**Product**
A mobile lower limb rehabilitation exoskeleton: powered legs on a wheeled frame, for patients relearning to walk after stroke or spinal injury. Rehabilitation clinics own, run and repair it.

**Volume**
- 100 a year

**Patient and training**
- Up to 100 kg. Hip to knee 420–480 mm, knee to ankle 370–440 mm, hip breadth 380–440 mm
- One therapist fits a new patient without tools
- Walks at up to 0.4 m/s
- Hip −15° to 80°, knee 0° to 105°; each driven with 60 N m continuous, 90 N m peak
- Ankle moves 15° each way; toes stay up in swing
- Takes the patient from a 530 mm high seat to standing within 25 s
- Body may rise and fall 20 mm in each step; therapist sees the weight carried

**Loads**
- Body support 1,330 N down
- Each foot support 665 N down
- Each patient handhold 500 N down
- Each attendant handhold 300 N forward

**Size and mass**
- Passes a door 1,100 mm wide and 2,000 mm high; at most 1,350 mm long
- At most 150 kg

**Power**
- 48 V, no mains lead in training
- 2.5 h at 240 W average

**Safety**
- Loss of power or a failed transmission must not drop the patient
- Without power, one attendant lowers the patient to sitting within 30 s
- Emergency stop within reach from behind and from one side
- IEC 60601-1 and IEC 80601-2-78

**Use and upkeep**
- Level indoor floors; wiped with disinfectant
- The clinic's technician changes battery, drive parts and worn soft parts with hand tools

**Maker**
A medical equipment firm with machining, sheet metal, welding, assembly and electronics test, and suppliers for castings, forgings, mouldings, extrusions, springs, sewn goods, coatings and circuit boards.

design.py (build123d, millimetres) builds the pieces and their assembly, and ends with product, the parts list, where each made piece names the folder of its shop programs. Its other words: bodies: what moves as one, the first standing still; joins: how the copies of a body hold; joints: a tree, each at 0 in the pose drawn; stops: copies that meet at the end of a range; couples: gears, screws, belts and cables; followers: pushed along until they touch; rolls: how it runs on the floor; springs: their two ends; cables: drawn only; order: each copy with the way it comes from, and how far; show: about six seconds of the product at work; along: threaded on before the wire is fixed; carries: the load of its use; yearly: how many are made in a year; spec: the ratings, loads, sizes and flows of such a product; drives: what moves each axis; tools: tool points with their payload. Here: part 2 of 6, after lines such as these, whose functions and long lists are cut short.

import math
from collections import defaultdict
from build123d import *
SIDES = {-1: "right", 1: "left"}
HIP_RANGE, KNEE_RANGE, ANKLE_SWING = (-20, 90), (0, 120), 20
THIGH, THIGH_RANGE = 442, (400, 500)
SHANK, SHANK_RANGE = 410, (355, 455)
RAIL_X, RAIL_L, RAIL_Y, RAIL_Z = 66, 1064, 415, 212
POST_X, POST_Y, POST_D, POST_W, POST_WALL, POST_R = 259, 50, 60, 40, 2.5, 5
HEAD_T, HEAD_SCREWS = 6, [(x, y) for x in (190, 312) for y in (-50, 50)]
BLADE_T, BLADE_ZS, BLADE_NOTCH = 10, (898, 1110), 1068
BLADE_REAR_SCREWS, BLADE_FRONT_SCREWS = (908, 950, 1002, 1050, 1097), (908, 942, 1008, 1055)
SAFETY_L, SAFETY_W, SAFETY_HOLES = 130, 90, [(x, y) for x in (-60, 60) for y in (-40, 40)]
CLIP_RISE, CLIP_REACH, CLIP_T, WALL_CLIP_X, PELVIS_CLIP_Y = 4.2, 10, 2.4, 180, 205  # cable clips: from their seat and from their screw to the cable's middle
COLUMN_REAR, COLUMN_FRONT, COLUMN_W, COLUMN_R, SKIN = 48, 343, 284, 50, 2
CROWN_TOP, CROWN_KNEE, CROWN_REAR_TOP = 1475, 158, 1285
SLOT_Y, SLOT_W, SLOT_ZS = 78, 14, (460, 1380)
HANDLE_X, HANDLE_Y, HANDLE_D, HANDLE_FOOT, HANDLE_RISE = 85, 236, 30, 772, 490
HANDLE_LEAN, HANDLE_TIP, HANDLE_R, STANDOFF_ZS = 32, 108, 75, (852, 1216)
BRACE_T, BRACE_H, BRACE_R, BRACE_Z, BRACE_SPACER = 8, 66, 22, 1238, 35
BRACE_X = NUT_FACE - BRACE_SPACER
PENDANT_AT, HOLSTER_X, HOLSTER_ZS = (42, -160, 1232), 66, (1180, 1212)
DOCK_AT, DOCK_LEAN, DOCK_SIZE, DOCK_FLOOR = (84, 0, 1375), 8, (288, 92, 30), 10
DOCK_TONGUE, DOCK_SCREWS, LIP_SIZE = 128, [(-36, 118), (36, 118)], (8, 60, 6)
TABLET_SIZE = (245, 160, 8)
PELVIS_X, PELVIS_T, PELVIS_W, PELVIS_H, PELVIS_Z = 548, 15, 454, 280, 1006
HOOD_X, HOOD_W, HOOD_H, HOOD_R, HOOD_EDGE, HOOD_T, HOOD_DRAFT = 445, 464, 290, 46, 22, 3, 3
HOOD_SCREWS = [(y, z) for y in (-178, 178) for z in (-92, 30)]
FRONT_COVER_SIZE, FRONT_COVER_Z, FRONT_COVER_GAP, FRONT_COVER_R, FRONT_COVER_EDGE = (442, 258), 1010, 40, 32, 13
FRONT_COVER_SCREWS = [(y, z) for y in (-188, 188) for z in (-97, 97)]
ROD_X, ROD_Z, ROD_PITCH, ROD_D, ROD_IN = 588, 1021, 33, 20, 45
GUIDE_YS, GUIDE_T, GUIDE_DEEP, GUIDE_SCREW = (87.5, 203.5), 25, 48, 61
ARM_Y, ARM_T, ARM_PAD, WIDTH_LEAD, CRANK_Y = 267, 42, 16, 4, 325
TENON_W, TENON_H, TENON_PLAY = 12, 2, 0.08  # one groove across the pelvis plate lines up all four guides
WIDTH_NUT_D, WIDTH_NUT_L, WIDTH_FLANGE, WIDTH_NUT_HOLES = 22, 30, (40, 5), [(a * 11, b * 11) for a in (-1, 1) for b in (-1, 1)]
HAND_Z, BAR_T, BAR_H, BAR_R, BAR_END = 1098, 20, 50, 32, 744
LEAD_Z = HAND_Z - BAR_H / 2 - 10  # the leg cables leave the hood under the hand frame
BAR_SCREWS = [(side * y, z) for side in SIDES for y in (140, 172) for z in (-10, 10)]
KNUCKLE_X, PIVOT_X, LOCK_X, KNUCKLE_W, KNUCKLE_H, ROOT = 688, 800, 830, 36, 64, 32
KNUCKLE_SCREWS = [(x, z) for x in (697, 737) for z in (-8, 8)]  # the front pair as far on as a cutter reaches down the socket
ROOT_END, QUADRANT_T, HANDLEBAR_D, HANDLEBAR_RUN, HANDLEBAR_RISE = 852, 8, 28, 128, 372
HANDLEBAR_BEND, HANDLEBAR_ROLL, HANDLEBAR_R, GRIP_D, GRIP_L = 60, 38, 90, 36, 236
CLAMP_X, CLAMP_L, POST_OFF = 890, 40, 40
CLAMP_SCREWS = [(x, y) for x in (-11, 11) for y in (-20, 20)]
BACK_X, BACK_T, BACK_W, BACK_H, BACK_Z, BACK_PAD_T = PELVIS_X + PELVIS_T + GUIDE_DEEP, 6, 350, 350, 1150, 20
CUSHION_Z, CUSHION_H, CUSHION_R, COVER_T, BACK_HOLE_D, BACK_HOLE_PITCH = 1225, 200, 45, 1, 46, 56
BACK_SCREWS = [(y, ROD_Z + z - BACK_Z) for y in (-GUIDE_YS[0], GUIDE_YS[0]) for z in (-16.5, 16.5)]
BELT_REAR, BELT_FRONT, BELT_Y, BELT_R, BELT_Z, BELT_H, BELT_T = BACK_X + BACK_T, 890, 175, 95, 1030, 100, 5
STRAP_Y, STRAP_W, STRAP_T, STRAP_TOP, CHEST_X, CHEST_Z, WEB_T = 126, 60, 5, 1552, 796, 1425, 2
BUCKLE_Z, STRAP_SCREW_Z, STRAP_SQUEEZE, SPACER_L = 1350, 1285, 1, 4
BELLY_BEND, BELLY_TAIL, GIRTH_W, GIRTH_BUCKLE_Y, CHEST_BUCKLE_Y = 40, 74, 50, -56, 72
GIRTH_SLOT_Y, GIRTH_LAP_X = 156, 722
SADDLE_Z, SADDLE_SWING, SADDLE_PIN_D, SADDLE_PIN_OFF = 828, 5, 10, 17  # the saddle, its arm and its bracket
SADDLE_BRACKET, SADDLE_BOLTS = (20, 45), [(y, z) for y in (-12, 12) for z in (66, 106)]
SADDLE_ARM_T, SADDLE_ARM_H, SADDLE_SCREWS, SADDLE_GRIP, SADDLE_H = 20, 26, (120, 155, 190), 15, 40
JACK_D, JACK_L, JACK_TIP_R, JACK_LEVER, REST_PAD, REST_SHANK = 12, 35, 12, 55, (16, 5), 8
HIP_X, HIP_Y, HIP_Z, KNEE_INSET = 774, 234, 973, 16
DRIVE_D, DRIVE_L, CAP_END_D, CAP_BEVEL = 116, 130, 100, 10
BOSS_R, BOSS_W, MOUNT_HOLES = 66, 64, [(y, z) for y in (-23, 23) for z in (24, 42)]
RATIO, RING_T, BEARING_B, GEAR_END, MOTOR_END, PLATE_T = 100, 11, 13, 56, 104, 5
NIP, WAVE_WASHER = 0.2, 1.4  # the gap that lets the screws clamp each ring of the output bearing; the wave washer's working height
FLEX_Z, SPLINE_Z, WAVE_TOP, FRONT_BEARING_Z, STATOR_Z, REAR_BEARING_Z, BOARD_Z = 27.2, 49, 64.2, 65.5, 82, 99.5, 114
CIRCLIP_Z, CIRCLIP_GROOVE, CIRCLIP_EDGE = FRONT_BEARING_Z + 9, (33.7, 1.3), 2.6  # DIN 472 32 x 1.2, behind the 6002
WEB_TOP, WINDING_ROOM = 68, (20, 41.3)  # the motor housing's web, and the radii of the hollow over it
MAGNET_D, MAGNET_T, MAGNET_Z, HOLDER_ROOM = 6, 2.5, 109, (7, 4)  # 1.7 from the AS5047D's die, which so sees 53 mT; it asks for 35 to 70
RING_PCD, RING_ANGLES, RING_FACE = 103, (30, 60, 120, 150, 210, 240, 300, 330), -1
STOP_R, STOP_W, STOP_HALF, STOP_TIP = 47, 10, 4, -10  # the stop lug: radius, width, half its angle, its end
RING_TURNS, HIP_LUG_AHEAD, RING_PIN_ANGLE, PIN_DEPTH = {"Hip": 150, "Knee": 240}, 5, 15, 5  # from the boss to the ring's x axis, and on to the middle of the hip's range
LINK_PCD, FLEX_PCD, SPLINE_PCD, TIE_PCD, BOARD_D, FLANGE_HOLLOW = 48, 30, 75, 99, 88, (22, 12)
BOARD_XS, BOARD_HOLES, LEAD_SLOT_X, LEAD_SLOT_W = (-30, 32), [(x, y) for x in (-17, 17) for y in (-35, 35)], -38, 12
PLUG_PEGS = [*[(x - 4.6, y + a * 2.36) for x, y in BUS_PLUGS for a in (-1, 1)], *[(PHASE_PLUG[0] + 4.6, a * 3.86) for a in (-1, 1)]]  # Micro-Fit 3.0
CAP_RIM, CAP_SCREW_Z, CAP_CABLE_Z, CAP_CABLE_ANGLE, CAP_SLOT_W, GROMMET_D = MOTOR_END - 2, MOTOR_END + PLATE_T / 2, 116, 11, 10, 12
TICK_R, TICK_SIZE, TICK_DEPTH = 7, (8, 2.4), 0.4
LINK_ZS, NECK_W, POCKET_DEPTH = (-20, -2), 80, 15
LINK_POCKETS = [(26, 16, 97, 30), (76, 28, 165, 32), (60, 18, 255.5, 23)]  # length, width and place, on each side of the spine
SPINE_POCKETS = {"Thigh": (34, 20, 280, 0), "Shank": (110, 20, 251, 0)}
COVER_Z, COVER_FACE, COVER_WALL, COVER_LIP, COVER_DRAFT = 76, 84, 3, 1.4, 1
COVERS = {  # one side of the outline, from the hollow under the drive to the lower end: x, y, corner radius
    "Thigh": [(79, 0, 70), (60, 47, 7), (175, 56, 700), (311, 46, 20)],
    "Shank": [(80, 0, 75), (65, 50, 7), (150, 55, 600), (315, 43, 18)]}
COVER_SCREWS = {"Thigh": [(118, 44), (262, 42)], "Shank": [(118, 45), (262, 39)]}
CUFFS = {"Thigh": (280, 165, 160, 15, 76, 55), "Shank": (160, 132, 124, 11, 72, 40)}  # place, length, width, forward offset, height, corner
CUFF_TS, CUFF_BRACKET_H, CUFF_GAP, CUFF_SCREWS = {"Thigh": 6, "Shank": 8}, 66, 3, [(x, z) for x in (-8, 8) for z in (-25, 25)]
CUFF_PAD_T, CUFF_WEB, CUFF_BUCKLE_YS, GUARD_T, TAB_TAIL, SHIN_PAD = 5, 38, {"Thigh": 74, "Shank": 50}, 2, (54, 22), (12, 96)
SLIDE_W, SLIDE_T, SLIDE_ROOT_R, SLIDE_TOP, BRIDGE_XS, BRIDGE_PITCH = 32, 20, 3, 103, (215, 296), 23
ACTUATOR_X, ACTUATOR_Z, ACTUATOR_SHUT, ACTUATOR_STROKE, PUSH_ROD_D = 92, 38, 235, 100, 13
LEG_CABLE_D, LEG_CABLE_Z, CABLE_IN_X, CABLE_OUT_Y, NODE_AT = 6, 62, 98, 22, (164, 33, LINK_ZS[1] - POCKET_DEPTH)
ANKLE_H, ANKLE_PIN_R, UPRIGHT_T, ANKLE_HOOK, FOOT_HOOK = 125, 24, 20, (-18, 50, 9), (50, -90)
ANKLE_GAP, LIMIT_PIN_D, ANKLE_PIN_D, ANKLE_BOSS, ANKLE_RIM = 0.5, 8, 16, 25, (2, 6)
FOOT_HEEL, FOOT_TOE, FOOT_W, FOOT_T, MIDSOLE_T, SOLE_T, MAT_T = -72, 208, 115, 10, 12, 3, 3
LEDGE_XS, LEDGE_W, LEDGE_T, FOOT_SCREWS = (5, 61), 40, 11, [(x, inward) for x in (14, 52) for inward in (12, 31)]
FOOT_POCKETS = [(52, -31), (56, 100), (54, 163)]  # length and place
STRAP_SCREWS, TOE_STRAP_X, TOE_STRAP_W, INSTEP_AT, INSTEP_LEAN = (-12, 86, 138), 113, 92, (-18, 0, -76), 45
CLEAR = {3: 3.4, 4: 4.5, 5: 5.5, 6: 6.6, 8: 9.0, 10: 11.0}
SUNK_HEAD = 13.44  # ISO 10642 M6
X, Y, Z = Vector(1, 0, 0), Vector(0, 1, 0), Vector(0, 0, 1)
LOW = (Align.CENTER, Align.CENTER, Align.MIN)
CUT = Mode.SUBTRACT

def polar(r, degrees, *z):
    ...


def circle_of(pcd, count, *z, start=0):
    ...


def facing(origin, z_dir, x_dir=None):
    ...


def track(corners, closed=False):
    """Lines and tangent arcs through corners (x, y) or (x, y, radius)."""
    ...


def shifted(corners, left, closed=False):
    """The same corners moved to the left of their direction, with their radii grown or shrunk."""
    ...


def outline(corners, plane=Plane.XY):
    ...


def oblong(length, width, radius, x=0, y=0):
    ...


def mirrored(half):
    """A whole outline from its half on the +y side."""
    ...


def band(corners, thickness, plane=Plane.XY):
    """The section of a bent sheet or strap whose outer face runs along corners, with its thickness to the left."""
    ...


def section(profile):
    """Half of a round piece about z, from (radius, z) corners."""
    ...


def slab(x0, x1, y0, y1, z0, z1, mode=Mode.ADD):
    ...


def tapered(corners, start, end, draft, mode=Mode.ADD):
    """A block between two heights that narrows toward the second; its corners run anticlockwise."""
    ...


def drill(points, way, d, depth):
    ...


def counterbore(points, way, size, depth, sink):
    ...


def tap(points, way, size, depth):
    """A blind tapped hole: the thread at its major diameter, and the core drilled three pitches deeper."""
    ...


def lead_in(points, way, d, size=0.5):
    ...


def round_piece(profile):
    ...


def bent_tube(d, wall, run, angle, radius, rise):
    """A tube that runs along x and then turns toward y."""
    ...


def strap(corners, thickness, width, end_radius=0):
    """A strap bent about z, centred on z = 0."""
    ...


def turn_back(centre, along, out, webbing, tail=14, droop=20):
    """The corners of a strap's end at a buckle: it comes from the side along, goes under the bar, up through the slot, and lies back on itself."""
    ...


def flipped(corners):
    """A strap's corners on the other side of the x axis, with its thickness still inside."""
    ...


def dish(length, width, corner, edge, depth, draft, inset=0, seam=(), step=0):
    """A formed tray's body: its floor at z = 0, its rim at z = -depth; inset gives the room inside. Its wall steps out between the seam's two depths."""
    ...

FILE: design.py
def make_handle_brace():
    """Ties the upper stand-offs and the shell to the posts, behind the top shelf; its slots let the shell be centred on the blades."""
    half = [(HANDLE_X - 13, -COLUMN_W / 2 + SKIN), (HANDLE_X + 50, -COLUMN_W / 2 + SKIN, BRACE_R), (BRACE_X, -92, BRACE_R)]
    with BuildPart() as brace:
        add(strap(mirrored(half), BRACE_T, BRACE_H))
        drill([(HANDLE_X, -COLUMN_W / 2, STANDOFF_ZS[1] - BRACE_Z)], Y, CLEAR[8], COLUMN_W)
        with BuildSketch(Plane.YZ.offset(BRACE_X)):
            with Locations(*[(side * POST_Y, 0) for side in SIDES]):
                SlotOverall(10, CLEAR[6])
        extrude(amount=-BRACE_T, mode=CUT)
    return brace.part


def pendant_outline(grow=0):
    return oblong(46 + 2 * grow, 24 + 2 * grow, 9 + grow)


def make_holster():
    """A ring that the pendant hangs in by its head, open for the lead; origin at the pendant's neck."""
    wall, x = -COLUMN_W / 2 - PENDANT_AT[1], HOLSTER_X - PENDANT_AT[0]
    with BuildPart() as holster:
        extrude(outline(pendant_outline(3.5)), -10)
        extrude(outline(oblong(16, 5.5, 1.5, x, wall - 2.75)), -66)
        extrude(outline(pendant_outline(0.4)), -66, mode=CUT)
        slab(-5, 5, -20, 0, -10, 0, CUT)
        drill([(x, wall, z - PENDANT_AT[2]) for z in HOLSTER_ZS], -Y, 5, 5.5)
    return holster.part


DOCK = Location(DOCK_AT) * Rot(0, DOCK_LEAN, 0) * facing((0, 0, 0), -X, -Y)  # local y up the screen, z toward the attendant


def make_dock_bracket():
    rise = (CROWN_TOP - DOCK_AT[2]) / math.cos(math.radians(DOCK_LEAN))
    heel, tip = ((DOCK * Pos(0, v, 0)).position for v in (rise, DOCK_TONGUE))
    with BuildPart() as bracket:
        extrude(band([(tip.X, tip.Z), (heel.X, heel.Z, 6), (HEAD_SCREWS[0][0] + 14, CROWN_TOP)], 3, Plane.XZ), 62, both=True)
        drill([(x, y, CROWN_TOP) for x, y in HEAD_SCREWS[:2]], Z, CLEAR[5], 3)
        drill([(DOCK * Pos(y, v, 0)).position for y, v in DOCK_SCREWS], -Plane(DOCK).z_dir, 5.4, 3)  # clinch nuts
    return bracket.part


def make_dock():
    width, height, depth = DOCK_SIZE
    with BuildPart() as dock:
        extrude(outline([(width / 2, 0, 8), (width / 2, height, 8), (55, height, 6), (55, DOCK_TONGUE, 5), (-55, DOCK_TONGUE, 5), (-55, height, 6), (-width / 2, height, 8), (-width / 2, 0, 8)]), depth)
        extrude(outline(oblong(TABLET_SIZE[0] + 2, 200, 8.5, 0, 110), Plane.XY.offset(DOCK_FLOOR)), depth, mode=CUT)
        slab(-8, 8, 0, 12, DOCK_FLOOR, depth, CUT)  # charging lead
        counterbore([(y, v, DOCK_FLOOR) for y, v in DOCK_SCREWS], -Z, 4, DOCK_FLOOR, 5)
    return dock.part


def make_dock_lip():
    """Lies over the tablet's rim, so that the tablet only comes out upward."""
    with BuildPart() as lip:
        extrude(outline(oblong(*LIP_SIZE[:2], 1)), LIP_SIZE[2])
    return lip.part


# ======================================================================== pelvis

def make_pelvis_plate():
    """Local x is the product's y, local y its height about the plate's middle."""
    with BuildPart() as plate:
        extrude(outline(oblong(PELVIS_W, PELVIS_H, HOOD_R - 9)), PELVIS_T)
        extrude(outline(oblong(120, 164, 12, 0, 26)), PELVIS_T, mode=CUT)
        for side in SIDES:  # windows
            extrude(outline(oblong(92, 96, 12, side * 145, -24)), PELVIS_T, mode=CUT)
            extrude(outline(oblong(62, 38, 12, side * 130, -104)), PELVIS_T, mode=CUT)
        with Locations((0, ROD_Z - PELVIS_Z, PELVIS_T)):
            Box(PELVIS_W, TENON_W, 2 * TENON_H + 0.6, mode=CUT)
        counterbore([(a * SLOT_Y, z - PELVIS_Z, PELVIS_T) for a in SIDES for z in BLADE_FRONT_SCREWS], -Z, 6, PELVIS_T, 6.5)
        counterbore([(y, HAND_Z + z - PELVIS_Z, PELVIS_T) for y, z in BAR_SCREWS], -Z, 8, PELVIS_T, 8.5)
        tap([(y, FRONT_COVER_Z + z - PELVIS_Z, PELVIS_T) for y, z in FRONT_COVER_SCREWS], -Z, 5, 9)
        drill([(a * y, ROD_Z - PELVIS_Z + b * GUIDE_SCREW, 0) for a in SIDES for y in GUIDE_YS for b in (-1, 1)], Z, 8, PELVIS_T)
        drill([(y, SADDLE_Z + z - PELVIS_Z, 0) for y, z in SADDLE_BOLTS], Z, 8, PELVIS_T)
        tap([(y, z, 0) for y, z in HOOD_SCREWS], Z, 5, 9)
        tap([(a * PELVIS_CLIP_Y, LEAD_Z - CLIP_REACH - PELVIS_Z, 0) for a in SIDES], Z, 4, 9)
    return plate.part


HOOD_DEPTH = PELVIS_X + PELVIS_T - 3 - HOOD_X


def hood_body(inset, deeper=0):
    return dish(HOOD_W - 10, HOOD_H - 10, HOOD_R - 6, HOOD_EDGE, HOOD_DEPTH + deeper, HOOD_DRAFT, inset)


def make_pelvis_hood():
    """Local x is the product's -y, local y its height, z points to the column."""
    with BuildPart() as hood:
        add(hood_body(0))
        add(hood_body(HOOD_T), mode=CUT)
        for side in SIDES:
            extrude(outline(oblong(BLADE_T + 5, BLADE_ZS[1] - BLADE_ZS[0] + 20, 4, side * SLOT_Y, sum(BLADE_ZS) / 2 + 5 - PELVIS_Z)), -HOOD_EDGE, mode=CUT)
            top = HAND_Z + BAR_H / 2 + 2 - PELVIS_Z
            slab(side * (HOOD_W / 2 - 45), side * HOOD_W, top - BAR_H - 18, top, -HOOD_DEPTH, HOOD_X - PELVIS_X + BAR_T + 2, CUT)  # hand frame and leg cable
        drill([(y, z, 0) for y, z in HOOD_SCREWS], -Z, 6, HOOD_T)
    return hood.part


FRONT_COVER_DEPTH = FRONT_COVER_GAP + HOOD_T - 0.5  # its trimmed rim stays clear of the pelvis plate


def front_cover_body(inset, deeper=0):
    return dish(*FRONT_COVER_SIZE, FRONT_COVER_R, FRONT_COVER_EDGE, FRONT_COVER_DEPTH + deeper, HOOD_DRAFT, inset)


def front_cover_windows():
    """The inner rod guides come through its face; the outer ones and the hip arms through its sides, and the saddle's bracket through its lower edge."""
    level = ROD_Z - FRONT_COVER_Z
    guides = [oblong(width, height, 5.5, side * y, level) for side in SIDES for y, width, height in ((GUIDE_YS[0], GUIDE_T + 6, 102), (GUIDE_YS[1] + 15, GUIDE_T + 36, 108))]
    return [*guides, oblong(SADDLE_BRACKET[1] + 5, 32, 5.5, 0, 6 - FRONT_COVER_SIZE[1] / 2)]


def make_front_cover():
    """Local x is the product's y, local y its height, z points to the wearer."""
    with BuildPart() as cover:
        add(front_cover_body(0))
        add(front_cover_body(HOOD_T), mode=CUT)
        for window in front_cover_windows():
            extrude(outline(window), -FRONT_COVER_DEPTH, mode=CUT)
        drill([(y, z, 0) for y, z in FRONT_COVER_SCREWS], -Z, 6, HOOD_T)
    return cover.part


def make_rod_guide():
    """Local x is the product's x from the rods, local y its height. Foot, tenon and bores are cut in one set-up."""
    rear = PELVIS_X + PELVIS_T - ROD_X
    front, ear, tenon = rear + GUIDE_DEEP, GUIDE_SCREW + 9, (TENON_W - TENON_PLAY) / 2
    with BuildPart() as guide:
        relief = [(rear, tenon + 8), (rear + 4, tenon + 8, 3.5), (rear + 4, tenon, 3.5)]
        extrude(outline(mirrored([(front, 48, 6), (rear + 14, 48, 5.5), (rear + 14, ear, 2), (rear, ear), *relief, (rear - TENON_H, tenon, 0.5)])), GUIDE_T / 2, both=True)
        for points, d in (([(0, b * ROD_PITCH) for b in (-1, 1)], ROD_D + 3), ([(0, 0)], 18)):
            drill([(*p, -GUIDE_T / 2) for p in points], Z, d, GUIDE_T)
            lead_in([(*p, GUIDE_T / 2) for p in points], -Z, d)
        drill([(rear, b * GUIDE_SCREW, 0) for b in (-1, 1)], X, CLEAR[8], 14)
        tap([(front, b * 16.5, 0) for b in (-1, 1)], -X, 6, 13)
    return guide.part


def make_hip_arm():
    """Local x is the product's x from the hip axis, local y its height."""
    rods, level = ROD_X - HIP_X, ROD_Z - HIP_Z
    side_view = [(rods - 22, level - 51, 6), (rods + 58, level - 51, 8), (rods + 58, 26, 12), (-58, 44, 14), (-BOSS_W / 2 - 8, BOSS_R, 6), (BOSS_W / 2 + 2, BOSS_R, 2),
                 (BOSS_W / 2 + 2, BOSS_R + ARM_PAD, 2), (-45, BOSS_R + ARM_PAD, 60), (rods + 40, level + 51, 30), (rods - 22, level + 51, 6)]
    with BuildPart() as arm:
        extrude(outline(side_view), ARM_T / 2, both=True)
        for points, d in (([(rods, level + b * ROD_PITCH) for b in (-1, 1)], ROD_D - 0.05), ([(rods, level)], WIDTH_NUT_D + 0.5)):
            drill([(*p, -ARM_T / 2) for p in points], Z, d, ARM_T)
            for face in (-1, 1):
                lead_in([(*p, face * ARM_T / 2) for p in points], Z * -face, d)
        for face in (-1, 1):  # one arm serves both sides
            tap([(rods + u, level + v, face * ARM_T / 2) for u, v in WIDTH_NUT_HOLES], Z * -face, 4, 13)
        counterbore([(y, BOSS_R + ARM_PAD, z + HIP_Y - ARM_Y) for y, z in MOUNT_HOLES], -Y, 6, ARM_PAD, 6.5)
    return arm.part


def make_hand_frame():
    rear = PELVIS_X - BAR_T / 2
    path = Wire(track([(BAR_END, -RAIL_Y), (rear, -RAIL_Y, BAR_R), (rear, RAIL_Y, BAR_R), (BAR_END, RAIL_Y)]))
    with BuildPart() as frame:
        with BuildSketch(Plane.YZ.offset(BAR_END)):
            with Locations((-RAIL_Y, 0)):
                RectangleRounded(BAR_T, BAR_H, 6)
        sweep(path=path)
        drill([(PELVIS_X, y, z) for y, z in BAR_SCREWS], -X, 8, BAR_T)
        drill([(PELVIS_X, side * y, 0) for side in SIDES for y in (20, 60, 100)], -X, 25, BAR_T)  # lightening holes under the hood
        for side in SIDES:
            seats = [(x, side * (RAIL_Y + BAR_T / 2), z) for x, z in KNUCKLE_SCREWS]
            drill(seats, Y * -side, 5, BAR_T)
            drill(seats, Y * -side, CLEAR[5], 8)
    return frame.part


def make_knuckle_right():
    """The hinge block at the hand frame's end; its screws are on the +y side."""
    nose, gap = LOCK_X + KNUCKLE_W / 2, ROOT / 2 + 0.2
    with BuildPart() as block:
        extrude(outline([(KNUCKLE_X, -KNUCKLE_W / 2, 6), (nose, -KNUCKLE_W / 2, 16), (nose, KNUCKLE_W / 2, 16), (KNUCKLE_X, KNUCKLE_W / 2, 6)]), KNUCKLE_H / 2, both=True)
        fillet([e for f in block.faces().filter_by(Axis.Z) for e in f.edges()], 5)
        extrude(outline(oblong(BAR_T + 0.2, BAR_H + 0.4, 6), Plane.YZ.offset(KNUCKLE_X)), BAR_END + 1 - KNUCKLE_X, mode=CUT)
        slab(PIVOT_X - gap, nose, -KNUCKLE_W, KNUCKLE_W, -gap, gap, CUT)
        counterbore([(x, KNUCKLE_W / 2, z) for x, z in KNUCKLE_SCREWS], -Y, 5, 8, 3.5)
        drill([(PIVOT_X, 0, -KNUCKLE_H / 2)], Z, 9.98, KNUCKLE_H)
        drill([(LOCK_X, 0, -KNUCKLE_H / 2)], Z, 12, KNUCKLE_H / 2)  # M12 x 1.5 for the index plunger
    return block.part


def make_knuckle_left():
    right = make_knuckle_right()
    with BuildPart() as block:
        add(right)
        mirror(about=Plane.XZ, mode=Mode.REPLACE)
    return block.part


def make_handlebar_root_right():
    """Its square corner stops the swing inward, its flank the swing outward. The plunger rides on the quadrant, from the hole for shut to that for open."""
    half, lock = ROOT / 2, LOCK_X - PIVOT_X
    with BuildPart() as root:
        extrude(outline([(-half, -half, half - 0.5), (ROOT_END - PIVOT_X, -half), (ROOT_END - PIVOT_X, half), (-half, half, 1)]), half, both=True)
        extrude(outline([(-half, 0), (lock + 12, 0), (lock + 12, half), (lock + 6, half, 8.5), (half, lock + 7, 12), (-8, lock + 7, 6), (-half, half + 4, 10)], Plane.XY.offset(-half)), QUADRANT_T)
        drill([(0, 0, -half)], Z, 10.1, ROOT)
        drill([(lock, 0, -half), (0, lock, -half)], Z, 6.2, ROOT)
    return root.part


def make_handlebar_root_left():
    right = make_handlebar_root_right()
    with BuildPart() as root:
        add(right)
        mirror(about=Plane.XZ, mode=Mode.REPLACE)
    return root.part


def make_handlebar():
    return bent_tube(HANDLEBAR_D, 2, HANDLEBAR_RUN, HANDLEBAR_BEND, HANDLEBAR_R, HANDLEBAR_RISE)


def make_clamp_cap():
    with BuildPart() as cap:
        extrude(outline(oblong(CLAMP_L, 54, 5), Plane.XY.offset(1)), 20)
        drill([(-CLAMP_L / 2, 0, 0)], X, HANDLEBAR_D, CLAMP_L)
        counterbore([(x, y, 21) for x, y in CLAMP_SCREWS], -Z, 4, 20, 4.5)
    return cap.part


def make_clamp_base():
    with BuildPart() as base:
        extrude(outline([(CLAMP_L / 2, -27, 5), (CLAMP_L / 2, POST_OFF + 24, 19), (-CLAMP_L / 2, POST_OFF + 24, 19), (-CLAMP_L / 2, -27, 5)], Plane.XY.offset(-1)), -22)
        drill([(-CLAMP_L / 2, 0, 0)], X, HANDLEBAR_D, CLAMP_L)
        tap([(x, y, -1) for x, y in CLAMP_SCREWS], -Z, 4, 11)
        drill([(0, POST_OFF + 4, -1)], -Z, 26, 22)
        drill([(CLAMP_L / 2, POST_OFF + 4, -12)], -X, 6, 10)  # set screw for the post's height
    return base.part


def make_back_plate():
    with BuildPart() as plate:
        extrude(outline(oblong(BACK_W, BACK_H, CUSHION_R)), BACK_T)
        with Locations(*[(y, z, BACK_T) for y, z in BACK_SCREWS]):
            CounterSinkHole(CLEAR[6] / 2, SUNK_HEAD / 2, BACK_T, 90)
        extrude(outline(oblong(120, 64, 12, 0, BELT_Z - BACK_Z)), BACK_T, mode=CUT)  # behind the belt
        for row, count in ((-1, 4), (0, 6), (1, 4)):
            with Locations((0, CUSHION_Z - BACK_Z + row * BACK_HOLE_PITCH)), GridLocations(BACK_HOLE_PITCH, 0, count, 1):
                Cylinder(BACK_HOLE_D / 2, BACK_T, align=LOW, mode=CUT)
        for side in SIDES:  # the girths' slots
            extrude(outline(oblong(6, GIRTH_W + 2, 2, side * (GIRTH_SLOT_Y - 2), BELT_Z - BACK_Z)), BACK_T, mode=CUT)
        drill([(side * STRAP_Y, STRAP_SCREW_Z - BACK_Z, 0) for side in SIDES], Z, 5, BACK_T)
    return plate.part


def cushion(grow):
    with BuildPart() as body:
        extrude(outline(oblong(BACK_W - 2 + 2 * grow, CUSHION_H - 2 + 2 * grow, CUSHION_R - 1 + grow)), BACK_PAD_T + grow)
        if grow:
            fillet(body.faces().sort_by(Axis.Z)[-1].edges(), 2)
    return body.part


def make_back_pad():
    return cushion(0)


def make_back_pad_cover():
    with BuildPart() as cover:
        add(cushion(COVER_T))
        add(cushion(0), mode=CUT)
    return cover.part


def belly_path(tail):
    """The outer face of the pad over the belt's front, with straight tails."""
    edge, radius = BELT_FRONT + BELT_T, BELT_R + BELT_T
    corner, (back, out) = BELT_Y - BELT_R + radius * math.tan(math.radians(BELLY_BEND / 2)), polar(tail, 90 + BELLY_BEND)
    return [(edge + back, -corner - out), (edge, -corner, radius), (edge, corner, radius), (edge + back, corner + out)]


def make_waist_belt():
    path = [(BELT_FRONT, 20), (BELT_FRONT, BELT_Y, BELT_R), (BELT_REAR, BELT_Y, 42), (BELT_REAR, -BELT_Y, 42), (BELT_FRONT, -BELT_Y, BELT_R), (BELT_FRONT, -20)]
    with BuildPart() as belt:
        add(strap(path, BELT_T, BELT_H, 25))
        drill([(BELT_REAR, y, z + BACK_Z - BELT_Z) for y, z in BACK_SCREWS], X, 14, BELT_T)  # ways for the back plate's screws
    return belt.part


def make_belly_pad():
    return strap(belly_path(BELLY_TAIL), BELT_T, 134, 36)


GIRTH_BUCKLE = Vector(BELT_FRONT + BELT_T, GIRTH_BUCKLE_Y)
GIRTH_LAP_Y = BELT_Y + WEB_T + 0.1


def girth(side):
    """From the buckle over the belly pad and along the belt, through the back plate's slot, and back round its edge to a box stitch."""
    corner = shifted(belly_path(BELLY_TAIL), -WEB_T)[2]
    flank, rear = BELT_Y + WEB_T, BACK_X - 1
    end = corner[0] - (flank - corner[1]) * math.tan(math.radians(BELLY_BEND))
    buckled = turn_back((GIRTH_BUCKLE.X, side * GIRTH_BUCKLE.Y), Y, X, GIRTH_W, *((70, 4) if side > 0 else (20, 20)))
    path = [*buckled[::-1], corner if side > 0 else (*corner[:2], 62), (end, flank, 5), (BELT_REAR + 23, flank, 25), (BELT_REAR + 2, GIRTH_SLOT_Y, 6),
            (rear, GIRTH_SLOT_Y, 2), (rear, GIRTH_LAP_Y, 2), (GIRTH_LAP_X, GIRTH_LAP_Y)]
    return strap(path if side > 0 else flipped(path), WEB_T, GIRTH_W)


def make_girth_right():
    return girth(-1)


def make_girth_left():
    return girth(1)


def make_saddle_bracket():
    """Hangs from the pelvis plate. Origin on the arm's pivot; local y is up."""
    (thick, wide), face, top, foot = SADDLE_BRACKET, -SADDLE_PIN_OFF, SADDLE_BOLTS[1][1] + 10, -JACK_LEVER - 16
    ear = [(face, -14, 8.5), (13, -14, 13), (13, 14, 13), (face, 14, 8.5)]
    with BuildPart() as bracket:
        extrude(outline([(face - thick, foot, 3), (face, foot, 3), *ear, (face, top, 2), (face - thick, top)]), wide / 2, both=True)
        slab(face, 13, foot, top, -SADDLE_ARM_T / 2 - 0.15, SADDLE_ARM_T / 2 + 0.15, CUT)
        drill([(0, 0, -wide / 2)], Z, SADDLE_PIN_D - 0.03, wide)
        lead_in([(0, 0, wide / 2)], -Z, SADDLE_PIN_D - 0.03)
        drill([(face, z, y) for y, z in SADDLE_BOLTS], -X, CLEAR[8], thick)
        drill([(face, -JACK_LEVER, 0)], -X, JACK_D, thick)
    return bracket.part


def make_saddle_arm():
    """Origin on its pivot. At the lowest setting the rest pad in its heel lies on the bracket, at the highest its horn."""
    back, half, heel, nose = REST_PAD[1] - SADDLE_PIN_OFF, SADDLE_ARM_T / 2, -JACK_LEVER - 13, SADDLE_SCREWS[-1] + 14
    side_view = [(back, heel, 4), (10, heel, 20), (SADDLE_SCREWS[0] - 18, -SADDLE_ARM_H, 40), (nose, -SADDLE_ARM_H, 6), (nose, 0, 4), (50, 0, 20), (2, 33.5, 8), (back, 33.5, 4)]
    with BuildPart() as arm:
        extrude(outline(side_view), half, both=True)
        fillet(arm.faces().filter_by(Axis.Z).edges(), 3)
        extrude(outline(oblong(34, 32, 9, 33, -24)), half, both=True, mode=CUT)
        drill([(back + 16, -JACK_LEVER, -half)], Z, 11, SADDLE_ARM_T)  # the reamer runs out into it, and a worn pad is levered out through it
        drill([(0, 0, -half)], Z, SADDLE_PIN_D + 0.1, SADDLE_ARM_T)
        drill([(back, -JACK_LEVER, 0)], X, REST_SHANK - 0.03, 16)
        counterbore([(x, -SADDLE_ARM_H, 0) for x in SADDLE_SCREWS], Y, 6, SADDLE_ARM_H, SADDLE_ARM_H - SADDLE_GRIP)
    return arm.part


def shoulder_path(grow=0):
    rear = BACK_X - STRAP_T
    return shifted([(CHEST_X, 1385), (CHEST_X, STRAP_TOP, 92), (rear, STRAP_TOP, 92), (rear, STRAP_SCREW_Z - 30)], -grow)


def make_shoulder_pad():
    with BuildPart() as pad:
        add(strap(shoulder_path(), STRAP_T, STRAP_W, 22))
        drill([(BACK_X, STRAP_SCREW_Z, 0)], -X, 8, STRAP_T)
    return pad.part


def make_shoulder_webbing():
    with BuildPart() as webbing:
        add(strap([*turn_back((CHEST_X, BUCKLE_Z), Y, X, 25)[::-1], *shoulder_path(WEB_T)[1:]], WEB_T, 25))
        drill([(BACK_X, STRAP_SCREW_Z, 0)], -X, 8, STRAP_T + WEB_T)
    return webbing.part


def make_side_strap():
    """From the shoulder buckle under the arm to the back of the waist belt."""
    foot = BELT_REAR + BELT_T + WEB_T
    return strap([(foot, BELT_Z - 20), (foot, BELT_Z + 58, 20), (CHEST_X + WEB_T, 1170, 110), *turn_back((CHEST_X, BUCKLE_Z), -Y, X, 25, 50, 6)], WEB_T, 25)


CHEST_BUCKLE = Vector(CHEST_X + WEB_T, CHEST_BUCKLE_Y)


def make_chest_strap_right():
    return strap([(CHEST_BUCKLE.X + WEB_T, -STRAP_Y - 12.5), *turn_back(CHEST_BUCKLE, -Y, X, 25, 50, 6)], WEB_T, 25)


def make_chest_strap_left():
    return strap([*turn_back(CHEST_BUCKLE, Y, X, 25)[::-1], (CHEST_BUCKLE.X + WEB_T, STRAP_Y + 12.5)], WEB_T, 25)


# ======================================================================== joint drive

def stop_arc(middle, half):
    return Edge.make_circle(STOP_R, start_angle=middle - half, end_angle=middle + half)

def end_ring(kind, side):
    """Its lug is the joint's hard stop, and runs shut in under the link's disc. The housing's pin lets the ring on in one position only."""
    with BuildPart() as ring:
        revolve(section([(40.5, RING_FACE), (DRIVE_D / 2, RING_FACE), (DRIVE_D / 2, RING_T), (40, RING_T), (40, RING_FACE + 0.5)]), Axis.Z)
        with BuildSketch(Plane.XY.offset(RING_FACE)):
            SlotArc(stop_arc(180 - side * HIP_LUG_AHEAD * (kind == "Hip"), STOP_HALF), STOP_W)
        extrude(amount=RING_FACE - STOP_TIP, dir=-Z)
        counterbore([polar(RING_PCD / 2, a, RING_FACE) for a in RING_ANGLES], Z, 4, RING_T - RING_FACE, 4.5 - RING_FACE)
        drill([polar(RING_PCD / 2, RING_PIN_ANGLE - side * RING_TURNS[kind], RING_T)], -Z, 3.2, PIN_DEPTH + 0.5)
    return ring.part


def make_hip_ring_right():
    return end_ring("Hip", -1)


def make_hip_ring_left():
    return end_ring("Hip", 1)


def make_knee_ring_right():
    return end_ring("Knee", -1)


def make_knee_ring_left():
    return end_ring("Knee", 1)


def make_gear_housing():
    r, face, seat = DRIVE_D / 2, RING_T + NIP, RING_T + BEARING_B
    with BuildPart() as housing:
        with BuildSketch(Plane.XY.offset(face)) as plan:
            Circle(r)
            add(outline([(0, -BOSS_W / 2), (BOSS_R, -BOSS_W / 2, 3), (BOSS_R, BOSS_W / 2, 3), (0, BOSS_W / 2)]))
            fillet([v for v in plan.vertices() if 40 < v.X < r], 10)
        extrude(amount=GEAR_END - face)
        revolve(section([(0, face), (45.5, face), (45, face + 0.5), (45, seat), (40, seat), (40, seat + 3), (34, seat + 3), (34, SPLINE_Z), (42.5, SPLINE_Z),
                         (42.5, GEAR_END - 0.5), (43, GEAR_END), (0, GEAR_END)]), Axis.Z, mode=CUT)
        tap(circle_of(RING_PCD, 12, face), Z, 4, 11)
        drill([polar(RING_PCD / 2, RING_PIN_ANGLE, face)], Z, 3, PIN_DEPTH)
        tap(circle_of(SPLINE_PCD, 12, SPLINE_Z), -Z, 4, 11.5)
        tap(circle_of(TIE_PCD, 6, GEAR_END), -Z, 4, 13.5)
        tap([(BOSS_R, y, z) for y, z in MOUNT_HOLES], -X, 6, 13.5)
    return housing.part


def make_motor_housing():
    """The 6002 is the rotor's fixed bearing: its outer ring stands between the web's lip and a circlip."""
    r, (boss, room), (groove_d, groove_w) = DRIVE_D / 2, WINDING_ROOM, CIRCLIP_GROOVE
    mouth = CIRCLIP_Z + groove_w + CIRCLIP_EDGE
    with BuildPart() as housing:
        revolve(section([(43, GEAR_END), (r, GEAR_END), (r, CAP_RIM), (54.9, CAP_RIM), (54.9, MOTOR_END), (43, MOTOR_END), (42.53, MOTOR_END - 0.5), (42.53, STATOR_Z), (room, STATOR_Z),
                         (room, WEB_TOP), (boss, WEB_TOP), (boss, mouth), (16.5, mouth), (16, mouth - 0.5),
                         (16, FRONT_BEARING_Z), (14, FRONT_BEARING_Z), (14, FRONT_BEARING_Z - 1.5), (42.5, FRONT_BEARING_Z - 1.5), (42.5, GEAR_END + 0.5)]), Axis.Z)
        drill([(0, 0, CIRCLIP_Z)], Z, groove_d, groove_w)
        drill(circle_of(TIE_PCD, 6, GEAR_END, start=30), Z, CLEAR[4], MOTOR_END - GEAR_END)
    return housing.part


def make_bearing_plate():
    top, seat = MOTOR_END + PLATE_T, REAR_BEARING_Z + 8 + WAVE_WASHER
    with BuildPart() as plate:
        revolve(section([(14.5, REAR_BEARING_Z), (20, REAR_BEARING_Z), (20, MOTOR_END - 1.5), (42, MOTOR_END - 1.5), (42.5, MOTOR_END - 1), (42.5, MOTOR_END), (54.9, MOTOR_END), (54.9, top), (18, top), (18, seat + 1.5), (11.5, seat + 1.5),
                         (11.5, seat), (14, seat), (14, REAR_BEARING_Z + 0.5)]), Axis.Z)
        drill(circle_of(TIE_PCD, 6, top, start=30), -Z, CLEAR[4], PLATE_T)
        drill([(x, y, top) for x, y in BOARD_HOLES], -Z, 3, top - REAR_BEARING_Z)
        with BuildSketch(Plane.XY.offset(top)):  # the motor's leads are laid in from the rim
            SlotCenterPoint(center=(-DRIVE_D / 2, 0), point=(LEAD_SLOT_X, 0), height=LEAD_SLOT_W)
        extrude(amount=REAR_BEARING_Z - top, mode=CUT)
        for a in (45, 135, 225, 315):
            tap([polar(54.9, a, CAP_SCREW_Z)], -Vector(polar(1, a)), 3, 7)
    return plate.part


def make_tail_cap():
    r, bevel = DRIVE_D / 2, DRIVE_L - CAP_BEVEL
    with BuildPart() as cap:
        revolve(section([(0, DRIVE_L), (CAP_END_D / 2, DRIVE_L, 2), (r, bevel, 2), (r, CAP_RIM), (55.4, CAP_RIM), (55, CAP_RIM + 0.4), (55, bevel - 1), (CAP_END_D / 2 - 1, DRIVE_L - 2.5), (0, DRIVE_L - 2.5)]), Axis.Z)
        for a in (45, 135, 225, 315):
            drill([polar(r, a, CAP_SCREW_Z)], -Vector(polar(1, a)), CLEAR[3], 4)
        for a in (-CAP_CABLE_ANGLE, CAP_CABLE_ANGLE):  # open to the rim, so that the cap goes on over plugged cables
            with Locations(Rot(0, 0, a)):
                slab(r - 6, r + 1, -CAP_SLOT_W / 2, CAP_SLOT_W / 2, CAP_RIM, bevel, CUT)
        with BuildSketch(Plane.XY.offset(DRIVE_L)):  # the cross by which the axis is lined up with the wearer's joint
            with PolarLocations(TICK_R, 4, 45):
                SlotOverall(*TICK_SIZE)
        extrude(amount=-TICK_DEPTH, mode=CUT)
    return cap.part


def make_output_hub():
    """Carries the flexspline and the output bearing's inner ring."""
    face, seat = RING_T + NIP, RING_T + BEARING_B
    with BuildPart() as hub:
        revolve(section([(1.55, RING_T + 3), (10, RING_T + 3), (10, face), (29.5, face), (30, face + 0.5), (30, seat), (33, seat), (33, seat + 2.5), (20, seat + 2.5), (20, FLEX_Z),
                         (9.99, FLEX_Z), (9.99, FLEX_Z + 3.5), (9.49, FLEX_Z + 4), (1.55, FLEX_Z + 4)]), Axis.Z)
        drill(circle_of(FLEX_PCD, 8, FLEX_Z), -Z, 6, FLEX_Z)
        drill(circle_of(LINK_PCD, 8, FLEX_Z, start=22.5), -Z, 5, FLEX_Z)
    return hub.part


def make_output_flange():
    face = LINK_ZS[1]
    with BuildPart() as flange:
        revolve(section([(0, face - 3), (14.48, face - 3), (14.98, face - 2.5), (14.98, face), (29.3, face), (30, face + 1.5), (30, RING_T - 3), (33, RING_T - 3), (33, RING_T), (9.98, RING_T),
                         (9.98, RING_T + 2), (9.48, RING_T + 2.5), (0, RING_T + 2.5)]), Axis.Z)
        drill(circle_of(LINK_PCD, 8, face, start=22.5), Z, CLEAR[5], RING_T - face)
        drill([(LINK_PCD / 2, 0, face)], Z, 3, PIN_DEPTH)
        drill([(0, 0, face - 3)], Z, *FLANGE_HOLLOW)
    return flange.part


def make_rotor_shaft():
    front, drum, tip = FRONT_BEARING_Z + 9, STATOR_Z - 2, SPLINE_Z - 3.5
    large, small = 15.01 / 2, 12.01 / 2  # m5 for a 6002 and a 6001
    with BuildPart() as shaft:
        revolve(section([(2.25, tip), (5, tip), (5.49, tip + 0.5), (5.49, SPLINE_Z - 1.15), (4.5, SPLINE_Z - 1.15), (4.5, SPLINE_Z), (5.49, SPLINE_Z), (5.49, WAVE_TOP), (7, WAVE_TOP), (large, WAVE_TOP + 0.5),
                         (large, front), (9.5, front), (9.5, drum - 1), (27.5, drum - 1), (27.5, drum), (25.48, drum), (25.48, drum + 16.5), (24.98, drum + 17), (8, drum + 17), (8, REAR_BEARING_Z),
                         (small, REAR_BEARING_Z), (small, REAR_BEARING_Z + 7.5), (5.5, REAR_BEARING_Z + 8), (2.25, REAR_BEARING_Z + 8)]), Axis.Z)
        drill(circle_of(35, 6, drum - 1), Z, 11, 18)
        drill([(0, 0, REAR_BEARING_Z + 8)], -Z, *HOLDER_ROOM)
        with BuildSketch(Plane.XZ.offset(-3.1)):
            with Locations((0, SPLINE_Z + 7.5)):
                SlotOverall(10, 4, rotation=90)  # parallel key 4 x 4
        extrude(amount=-4, mode=CUT)
    return shaft.part


def make_angle_rod():
    """It stands on the output flange and the magnet stands on it, so its length sets the encoder's gap."""
    return round_piece([(0, RING_T + 2.5), (1.5, RING_T + 2.5), (1.5, MAGNET_Z), (0, MAGNET_Z)])


def make_magnet_holder():
    """Centres the solid magnet on the angle rod; origin on the rod's end."""
    cup = MAGNET_D / 2 + 0.05
    return round_piece([(1.55, -4.5), (2.75, -4.5), (2.75, -0.8), (4, -0.8), (4, 2), (cup, 2), (cup, 0), (1.55, 0)])


def make_driver_board():
    with BuildPart() as board:
        Cylinder(BOARD_D / 2, 1.6, align=LOW)
        slab(*BOARD_XS, -BOARD_D, BOARD_D, 0, 1.6, Mode.INTERSECT)
        drill([(x, y, 0) for x, y in BOARD_HOLES], Z, 3.2, 1.6)
        drill([(x, y, 0) for x, y in PLUG_PEGS], Z, 3, 1.6)
    return board.part


def make_gap_pad():
    with BuildPart() as pad:
        extrude(outline(oblong(46, 11, 2, -2, -25)), BOARD_Z - MOTOR_END - PLATE_T)
    return pad.part


def make_safety_board():
    with BuildPart() as board:
        Box(SAFETY_L, SAFETY_W, 1.6, align=LOW)
        drill([(x, y, 0) for x, y in SAFETY_HOLES], Z, 3.2, 1.6)
    return board.part


# ======================================================================== legs

def cover_outline(link, inset=0):
    return shifted(mirrored(COVERS[link])[::-1], inset, True)


def link_plate(link):
    """Its disc covers the drive's end to a gap of 1. The ring's lug runs in the disc's blind groove, whose ends stop the joint 1 degree past its range."""
    (inner, outer), horn = LINK_ZS, COVERS[link][1]
    low, high = HIP_RANGE if link == "Thigh" else KNEE_RANGE
    body = mirrored([(0, NECK_W / 2), (horn[0] + 16, NECK_W / 2, 10), (horn[0] + 28, horn[1] + 1, 14), *COVERS[link][2:]])
    with BuildPart() as plate:
        with BuildSketch(Plane.XY.offset(inner)) as plan:
            Circle(DRIVE_D / 2)
            add(outline(body))
            fillet([v for v in plan.vertices() if 30 < v.X < 50], 10)
        extrude(amount=outer - inner)
        with BuildSketch(Plane.XY.offset(outer)):
            SlotArc(stop_arc(180, (high - low) / 2 + STOP_HALF + 0.4), STOP_W + 1)
        extrude(amount=POCKET_DEPTH, dir=-Z, mode=CUT)
        for length, width, x, y in [SPINE_POCKETS[link], *[(*pocket, side * y) for *pocket, y in LINK_POCKETS for side in (-1, 1)]]:
            extrude(outline(oblong(length, width, 5.5, x, y), Plane.XY.offset(outer)), -POCKET_DEPTH, mode=CUT)
        drill([(0, 0, outer)], -Z, 30, 3.5)
        lead_in([(0, 0, outer)], -Z, 30)
        counterbore(circle_of(LINK_PCD, 8, inner, start=22.5), Z, 5, outer - inner, 6.5)
        drill([(LINK_PCD / 2, 0, outer)], -Z, 3.2, PIN_DEPTH + 0.5)
        tap([(x, side * BRIDGE_PITCH, outer) for x in BRIDGE_XS for side in (-1, 1)], -Z, 5, 11)
        tap([(CUFFS[link][0] + u, y, inner) for y, u in CUFF_SCREWS], Z, 5, 12.5)
        counterbore([(ACTUATOR_X, side * 13, inner) for side in (-1, 1)], Z, 5, outer - inner, 7.5)
        counterbore([(x, side * y, inner) for x, y in COVER_SCREWS[link] for side in (-1, 1)], Z, 4, outer - inner, 4.5)
    return plate.part


def make_thigh_plate():
    return link_plate("Thigh")


def make_shank_plate():
    return link_plate("Shank")


def cover_body(link, inset):
    """The solid inside the cover's wall, or with it; it narrows toward the link plate."""
    with BuildPart() as body:
        tapered(cover_outline(link, inset), COVER_Z + 3, LINK_ZS[1], COVER_DRAFT)
    return body.part


def cover_notch(link):
    """The way for the slide and the actuator's rod through the cover's lower end."""
    half, high = (30, 33) if link == "Thigh" else (SLIDE_W / 2 + 1.5, LINK_ZS[1] + SLIDE_T + 1.5)
    rod = PUSH_ROD_D / 2 + 1
    side = [(half + 2, LINK_ZS[1]), (half, high, 2), (rod + 1.6, high, 2), (rod, ACTUATOR_Z + rod, 4)]
    return outline([*side, *[(-y, *rest) for y, *rest in side[::-1]]], Plane.YZ.offset(COVERS[link][-1][0] - 8))


def leg_shell(link, rear=0):
    """One moulding serves both legs. rear: the side of y on which it is drilled for the cables."""
    floor, end, seats = LINK_ZS[1], COVERS[link][-1][0], [(x, side * y) for x, y in COVER_SCREWS[link] for side in (-1, 1)]
    outside, room = cover_body(link, 0), cover_body(link, COVER_WALL)
    with BuildPart() as shell:
        add(outside)
        add(room, mode=CUT)
        extrude(outline(cover_outline(link, COVER_LIP), Plane.XY.offset(COVER_Z)), 3, mode=CUT)
        for x, y in seats:  # bosses for heat-set inserts
            tapered(oblong(9.4, 19.4, 4.5, x, y + math.copysign(5, y)), floor, floor + 7, 1)
        add(outside, mode=Mode.INTERSECT)
        drill([(x, y, floor) for x, y in seats], Z, 5, 7)
        extrude(cover_notch(link), 9, mode=CUT)
        if rear:
            drill([(end + 1, rear * CABLE_OUT_Y, LEG_CABLE_Z)], -X, GROMMET_D, 8)
            drill([(CABLE_IN_X, rear * 60, LEG_CABLE_Z)], Y * -rear, GROMMET_D, 20)
    return shell.part


def make_thigh_shell_right():
    return leg_shell("Thigh", -1)


def make_thigh_shell_left():
    return leg_shell("Thigh", 1)


def make_shank_shell_right():
    return leg_shell("Shank", -1)


def make_shank_shell_left():
    return leg_shell("Shank", 1)


def panel_room(link):
    with BuildPart() as room:
        tapered(cover_outline(link, COVER_LIP + 0.4 + COVER_WALL), COVER_Z, COVER_FACE - COVER_WALL, 2)
        fillet(room.faces().sort_by(Axis.Z)[-1].edges(), 1.5)
    return room.part


def leg_panel(link):
    room = panel_room(link)
    with BuildPart() as panel:
        tapered(cover_outline(link, COVER_LIP + 0.4), COVER_Z, COVER_FACE, 2)
        fillet(panel.faces().sort_by(Axis.Z)[-1].edges(), 4.5)
        add(room, mode=CUT)
    return panel.part


def make_thigh_panel():
    return leg_panel("Thigh")


def make_shank_panel():
    return leg_panel("Shank")


def make_slide_bridge():
    with BuildPart() as bridge:
        extrude(outline(oblong(18, 2 * BRIDGE_PITCH + 12, 3)), SLIDE_T + 6)
        slab(-10, 10, -SLIDE_W / 2 - 0.12, SLIDE_W / 2 + 0.12, 0, SLIDE_T + 0.15, CUT)
        drill([(0, side * BRIDGE_PITCH, 0) for side in (-1, 1)], Z, CLEAR[5], SLIDE_T + 6)
    return bridge.part


def make_actuator_post():
    height = ACTUATOR_Z - 6 - LINK_ZS[1]
    with BuildPart() as post:
        extrude(outline(oblong(18, 38, 4)), height)
        tap([(0, side * 13, 0) for side in (-1, 1)], Z, 5, 12)
        tap([(0, 0, height)], -Z, 6, 15)
    return post.part


def push_rod_seat(x, top):
    """The hole for the actuator's rod through a slide's block, and the screw across it."""
    drill([(x - 14, 0, ACTUATOR_Z)], X, PUSH_ROD_D + 0.2, 28)
    drill([(x, 0, top)], -Z, CLEAR[5], top - ACTUATOR_Z)
    tap([(x, 0, ACTUATOR_Z)], -Z, 5, PUSH_ROD_D / 2 + 10)


def slide_pin(link):
    """Where the actuator's rod is pinned, from the next joint's axis."""
    return ACTUATOR_X + ACTUATOR_SHUT - (THIGH_RANGE if link == "Thigh" else SHANK_RANGE)[0]


def make_thigh_slide():
    """Origin on the knee axis; its block sits on the knee drive's boss."""
    floor, top = LINK_ZS[1], ACTUATOR_Z + 12
    root_x, root_y = 0.3 - BOSS_R - 18 - SLIDE_ROOT_R, SLIDE_W / 2 + SLIDE_ROOT_R  # the root's radii sink 0.3 into the block, clear of the screws' heads
    with BuildPart() as slide:
        slab(SLIDE_TOP - THIGH_RANGE[0], -BOSS_R, -SLIDE_W / 2, SLIDE_W / 2, floor, floor + SLIDE_T)
        extrude(outline(oblong(18, BOSS_W - 2, 3, -BOSS_R - 9), Plane.XY.offset(floor)), top - floor)
        slab(root_x, -BOSS_R, -root_y, root_y, floor, floor + SLIDE_T)
        drill([(root_x, side * root_y, floor) for side in (-1, 1)], Z, 2 * SLIDE_ROOT_R, SLIDE_T)
        drill([(-BOSS_R - 18, y, z - KNEE_INSET) for y, z in MOUNT_HOLES], X, CLEAR[6], 18)
        push_rod_seat(slide_pin("Thigh"), top)
    return slide.part


def make_shank_slide():
    """Origin on the ankle axis; the foot's upright lies on its inner face."""
    floor, top, pin, bush = LINK_ZS[1], ACTUATOR_Z + 12, slide_pin("Shank"), ANKLE_PIN_D + 2
    tail = [(ANKLE_PIN_R + 10, 9, 8), (8, SLIDE_W / 2, 20)]
    with BuildPart() as slide:
        extrude(outline(mirrored([*tail, (SLIDE_TOP - SHANK_RANGE[0], SLIDE_W / 2)]), Plane.XY.offset(floor)), SLIDE_T)
        extrude(outline(mirrored([*tail, (pin, SLIDE_W / 2)]), Plane.XY.offset(floor)), ANKLE_BOSS + ANKLE_RIM[1])
        well = shifted(mirrored([*tail, (pin + 9, SLIDE_W / 2, 8)]), ANKLE_RIM[0], True)  # its rim guards the pivot's washer and screw
        extrude(outline(well, Plane.XY.offset(floor + ANKLE_BOSS)), ANKLE_RIM[1], mode=CUT)
        slab(pin - 8, pin + 8, -SLIDE_W / 2, SLIDE_W / 2, floor, top)
        push_rod_seat(pin, top)
        drill([(0, 0, floor)], Z, bush, ANKLE_BOSS)
        lead_in([(0, 0, floor + ANKLE_BOSS)], -Z, bush)
        drill([(ANKLE_PIN_R, 0, floor)], Z, LIMIT_PIN_D - 0.02, ANKLE_BOSS)
        for side in (-1, 1):
            tap([(ANKLE_HOOK[0], side * SLIDE_W / 2, ANKLE_HOOK[2])], Y * -side, 8, 11)
    return slide.part


def cuff_sides(link, grow=0):
    """The outside of a cuff's pad, with x forward and y inward from the link plate: rear, front, near, far, corner."""
    _, length, width, offset, _, corner = CUFFS[link]
    near = CUFF_GAP + CUFF_TS[link]
    return offset - length / 2 - grow, offset + length / 2 + grow, near - grow, near + width + grow, corner + grow


def cuff_bracket(link):
    """The thigh's bracket runs behind the limb, the shank's before it."""
    rear, front, near, far, corner = cuff_sides(link, CUFF_TS[link])
    reach = near + 0.62 * (far - near)
    path = [(rear, reach), (rear, near, corner), (20, near)] if link == "Thigh" else [(-18, near), (front, near, corner), (front, reach)]
    with BuildPart() as bracket:
        add(strap(path, CUFF_TS[link], CUFF_BRACKET_H, 5))
        drill([(x, near, z) for x, z in CUFF_SCREWS], Y, CLEAR[5], CUFF_TS[link])
    return bracket.part


def make_cuff_spacer():
    """Two of them hold a bracket off its link, and the strap runs between them."""
    with BuildPart() as spacer:
        extrude(outline(oblong(28, 11, 3)), CUFF_GAP)
        drill([(x, 0, 0) for x, z in CUFF_SCREWS if z > 0], Z, CLEAR[5], CUFF_GAP)
    return spacer.part


def make_thigh_bracket():
    return cuff_bracket("Thigh")


def make_shank_bracket():
    return cuff_bracket("Shank")


def cuff_buckle(link):
    """Where the buckle lies, and the way out from the limb there."""
    rear, front, near, _, _ = cuff_sides(link)
    return (Vector(front + GUARD_T, near + CUFF_BUCKLE_YS[link]), X) if link == "Thigh" else (Vector(rear, near + CUFF_BUCKLE_YS[link]), -X)


def cuff_rivet():
    """On the thigh strap's outer face, in the middle of the pad's near front corner."""
    _, front, near, _, corner = cuff_sides("Thigh")
    out = Vector(polar(1, -45))
    return Vector(front - corner, near + corner) + out * (corner + WEB_T), out


def cuff_pad(link):
    """It opens under the buckle."""
    rear, front, near, far, corner = cuff_sides(link)
    ring, middle = [(front, far, corner), (rear, far, corner), (rear, near, corner), (front, near, corner)], (near + far) / 2
    path = [(front, middle + 10), *ring, (front, middle + 6)] if link == "Thigh" else [(rear, middle - 2), *ring[2:], *ring[:2], (rear, middle + 2)]
    with BuildPart() as pad:
        add(strap(path, CUFF_PAD_T, CUFFS[link][4], 14))
        drill([(x, near, z) for x, z in CUFF_SCREWS], Y, 11, CUFF_PAD_T)
        if link == "Thigh":
            seat, out = cuff_rivet()
            drill([seat], -out, 4, 2 * CUFF_PAD_T)
    return pad.part


def make_shin_pad():
    _, front, near, far, corner = cuff_sides("Shank", -CUFF_PAD_T)
    end = front - corner - 14
    return strap([(end, near), (front, near, corner), (front, far, corner), (end, far)], *SHIN_PAD, 11)


def make_thigh_pad():
    return cuff_pad("Thigh")


def make_shank_pad():
    return cuff_pad("Shank")


def make_thigh_strap():
    """One loop from the buckle round limb and bracket, so that it pulls on the metal both ways."""
    (centre, out), (seat, _) = cuff_buckle("Thigh"), cuff_rivet()
    rear, _, near, _, wide = cuff_sides("Thigh", CUFF_TS["Thigh"] + WEB_T)
    *_, far, corner = cuff_sides("Thigh", WEB_T)
    front = centre.X + WEB_T
    path = [*turn_back(centre, Y, out, CUFF_WEB, *TAB_TAIL)[::-1], (front, far, corner - 5), (rear, far, corner), (rear, near, wide),
            (seat.X - seat.Y + near, near, 16), (front, seat.Y + front - seat.X, 16), *turn_back(centre, -Y, out, CUFF_WEB)]
    with BuildPart() as webbing:
        add(strap(path, WEB_T, CUFF_WEB))
        drill([seat], -cuff_rivet()[1], 4, WEB_T)
    return webbing.part


def make_shank_strap():
    centre, out = cuff_buckle("Shank")
    _, front, near, _, wide = cuff_sides("Shank", CUFF_TS["Shank"] + WEB_T)
    rear, _, _, far, corner = cuff_sides("Shank", WEB_T)
    return strap([*turn_back(centre, -Y, out, CUFF_WEB)[::-1], (rear, near, 26), (front, near, wide), (front, far, corner), (rear, far, corner),
                  *turn_back(centre, Y, out, CUFF_WEB, 40, 25)], WEB_T, CUFF_WEB)


def make_buckle_guard():
    with BuildPart() as guard:
        extrude(outline([(-26, -36, 7), (24, -28, 7), (24, 28, 7), (-26, 36, 7)]), GUARD_T)
    return guard.part


def make_strap_tab():
    with BuildPart() as tab:
        extrude(outline(oblong(40, 34, 6)), 2)
    return tab.part


def make_toe_tab():
    with BuildPart() as tab:
        extrude(outline([(-34, -11, 3), (34, -11, 3), (6, 14, 5)]), 2)
    return tab.part


# ---- Foot; origin on the ankle axis, x forward

FOOT_TOP = SOLE_T + MIDSOLE_T + FOOT_T - ANKLE_H


def foot_outline(grow=0):
    half = FOOT_W / 2
    return shifted([(FOOT_TOE, -half, 50), (FOOT_TOE, half, 50), (FOOT_HEEL, half, 46), (FOOT_HEEL, -half, 46)], -grow, True)


def make_foot_plate():
    """One plate serves both feet, so it is tapped for the upright on both sides."""
    with BuildPart() as plate:
        extrude(outline(foot_outline()), -FOOT_T)
        for length, x in FOOT_POCKETS:
            extrude(outline(oblong(length, 72, 14, x), Plane.XY.offset(-FOOT_T)), FOOT_T - 4, mode=CUT)
        for side in SIDES:
            drill([(x, side * (FOOT_W / 2 - inward), 0) for x, inward in FOOT_SCREWS], -Z, 6, FOOT_T)
            tap([(x, side * FOOT_W / 2, -FOOT_T / 2) for x in STRAP_SCREWS], Y * -side, 4, 9)
    return plate.part
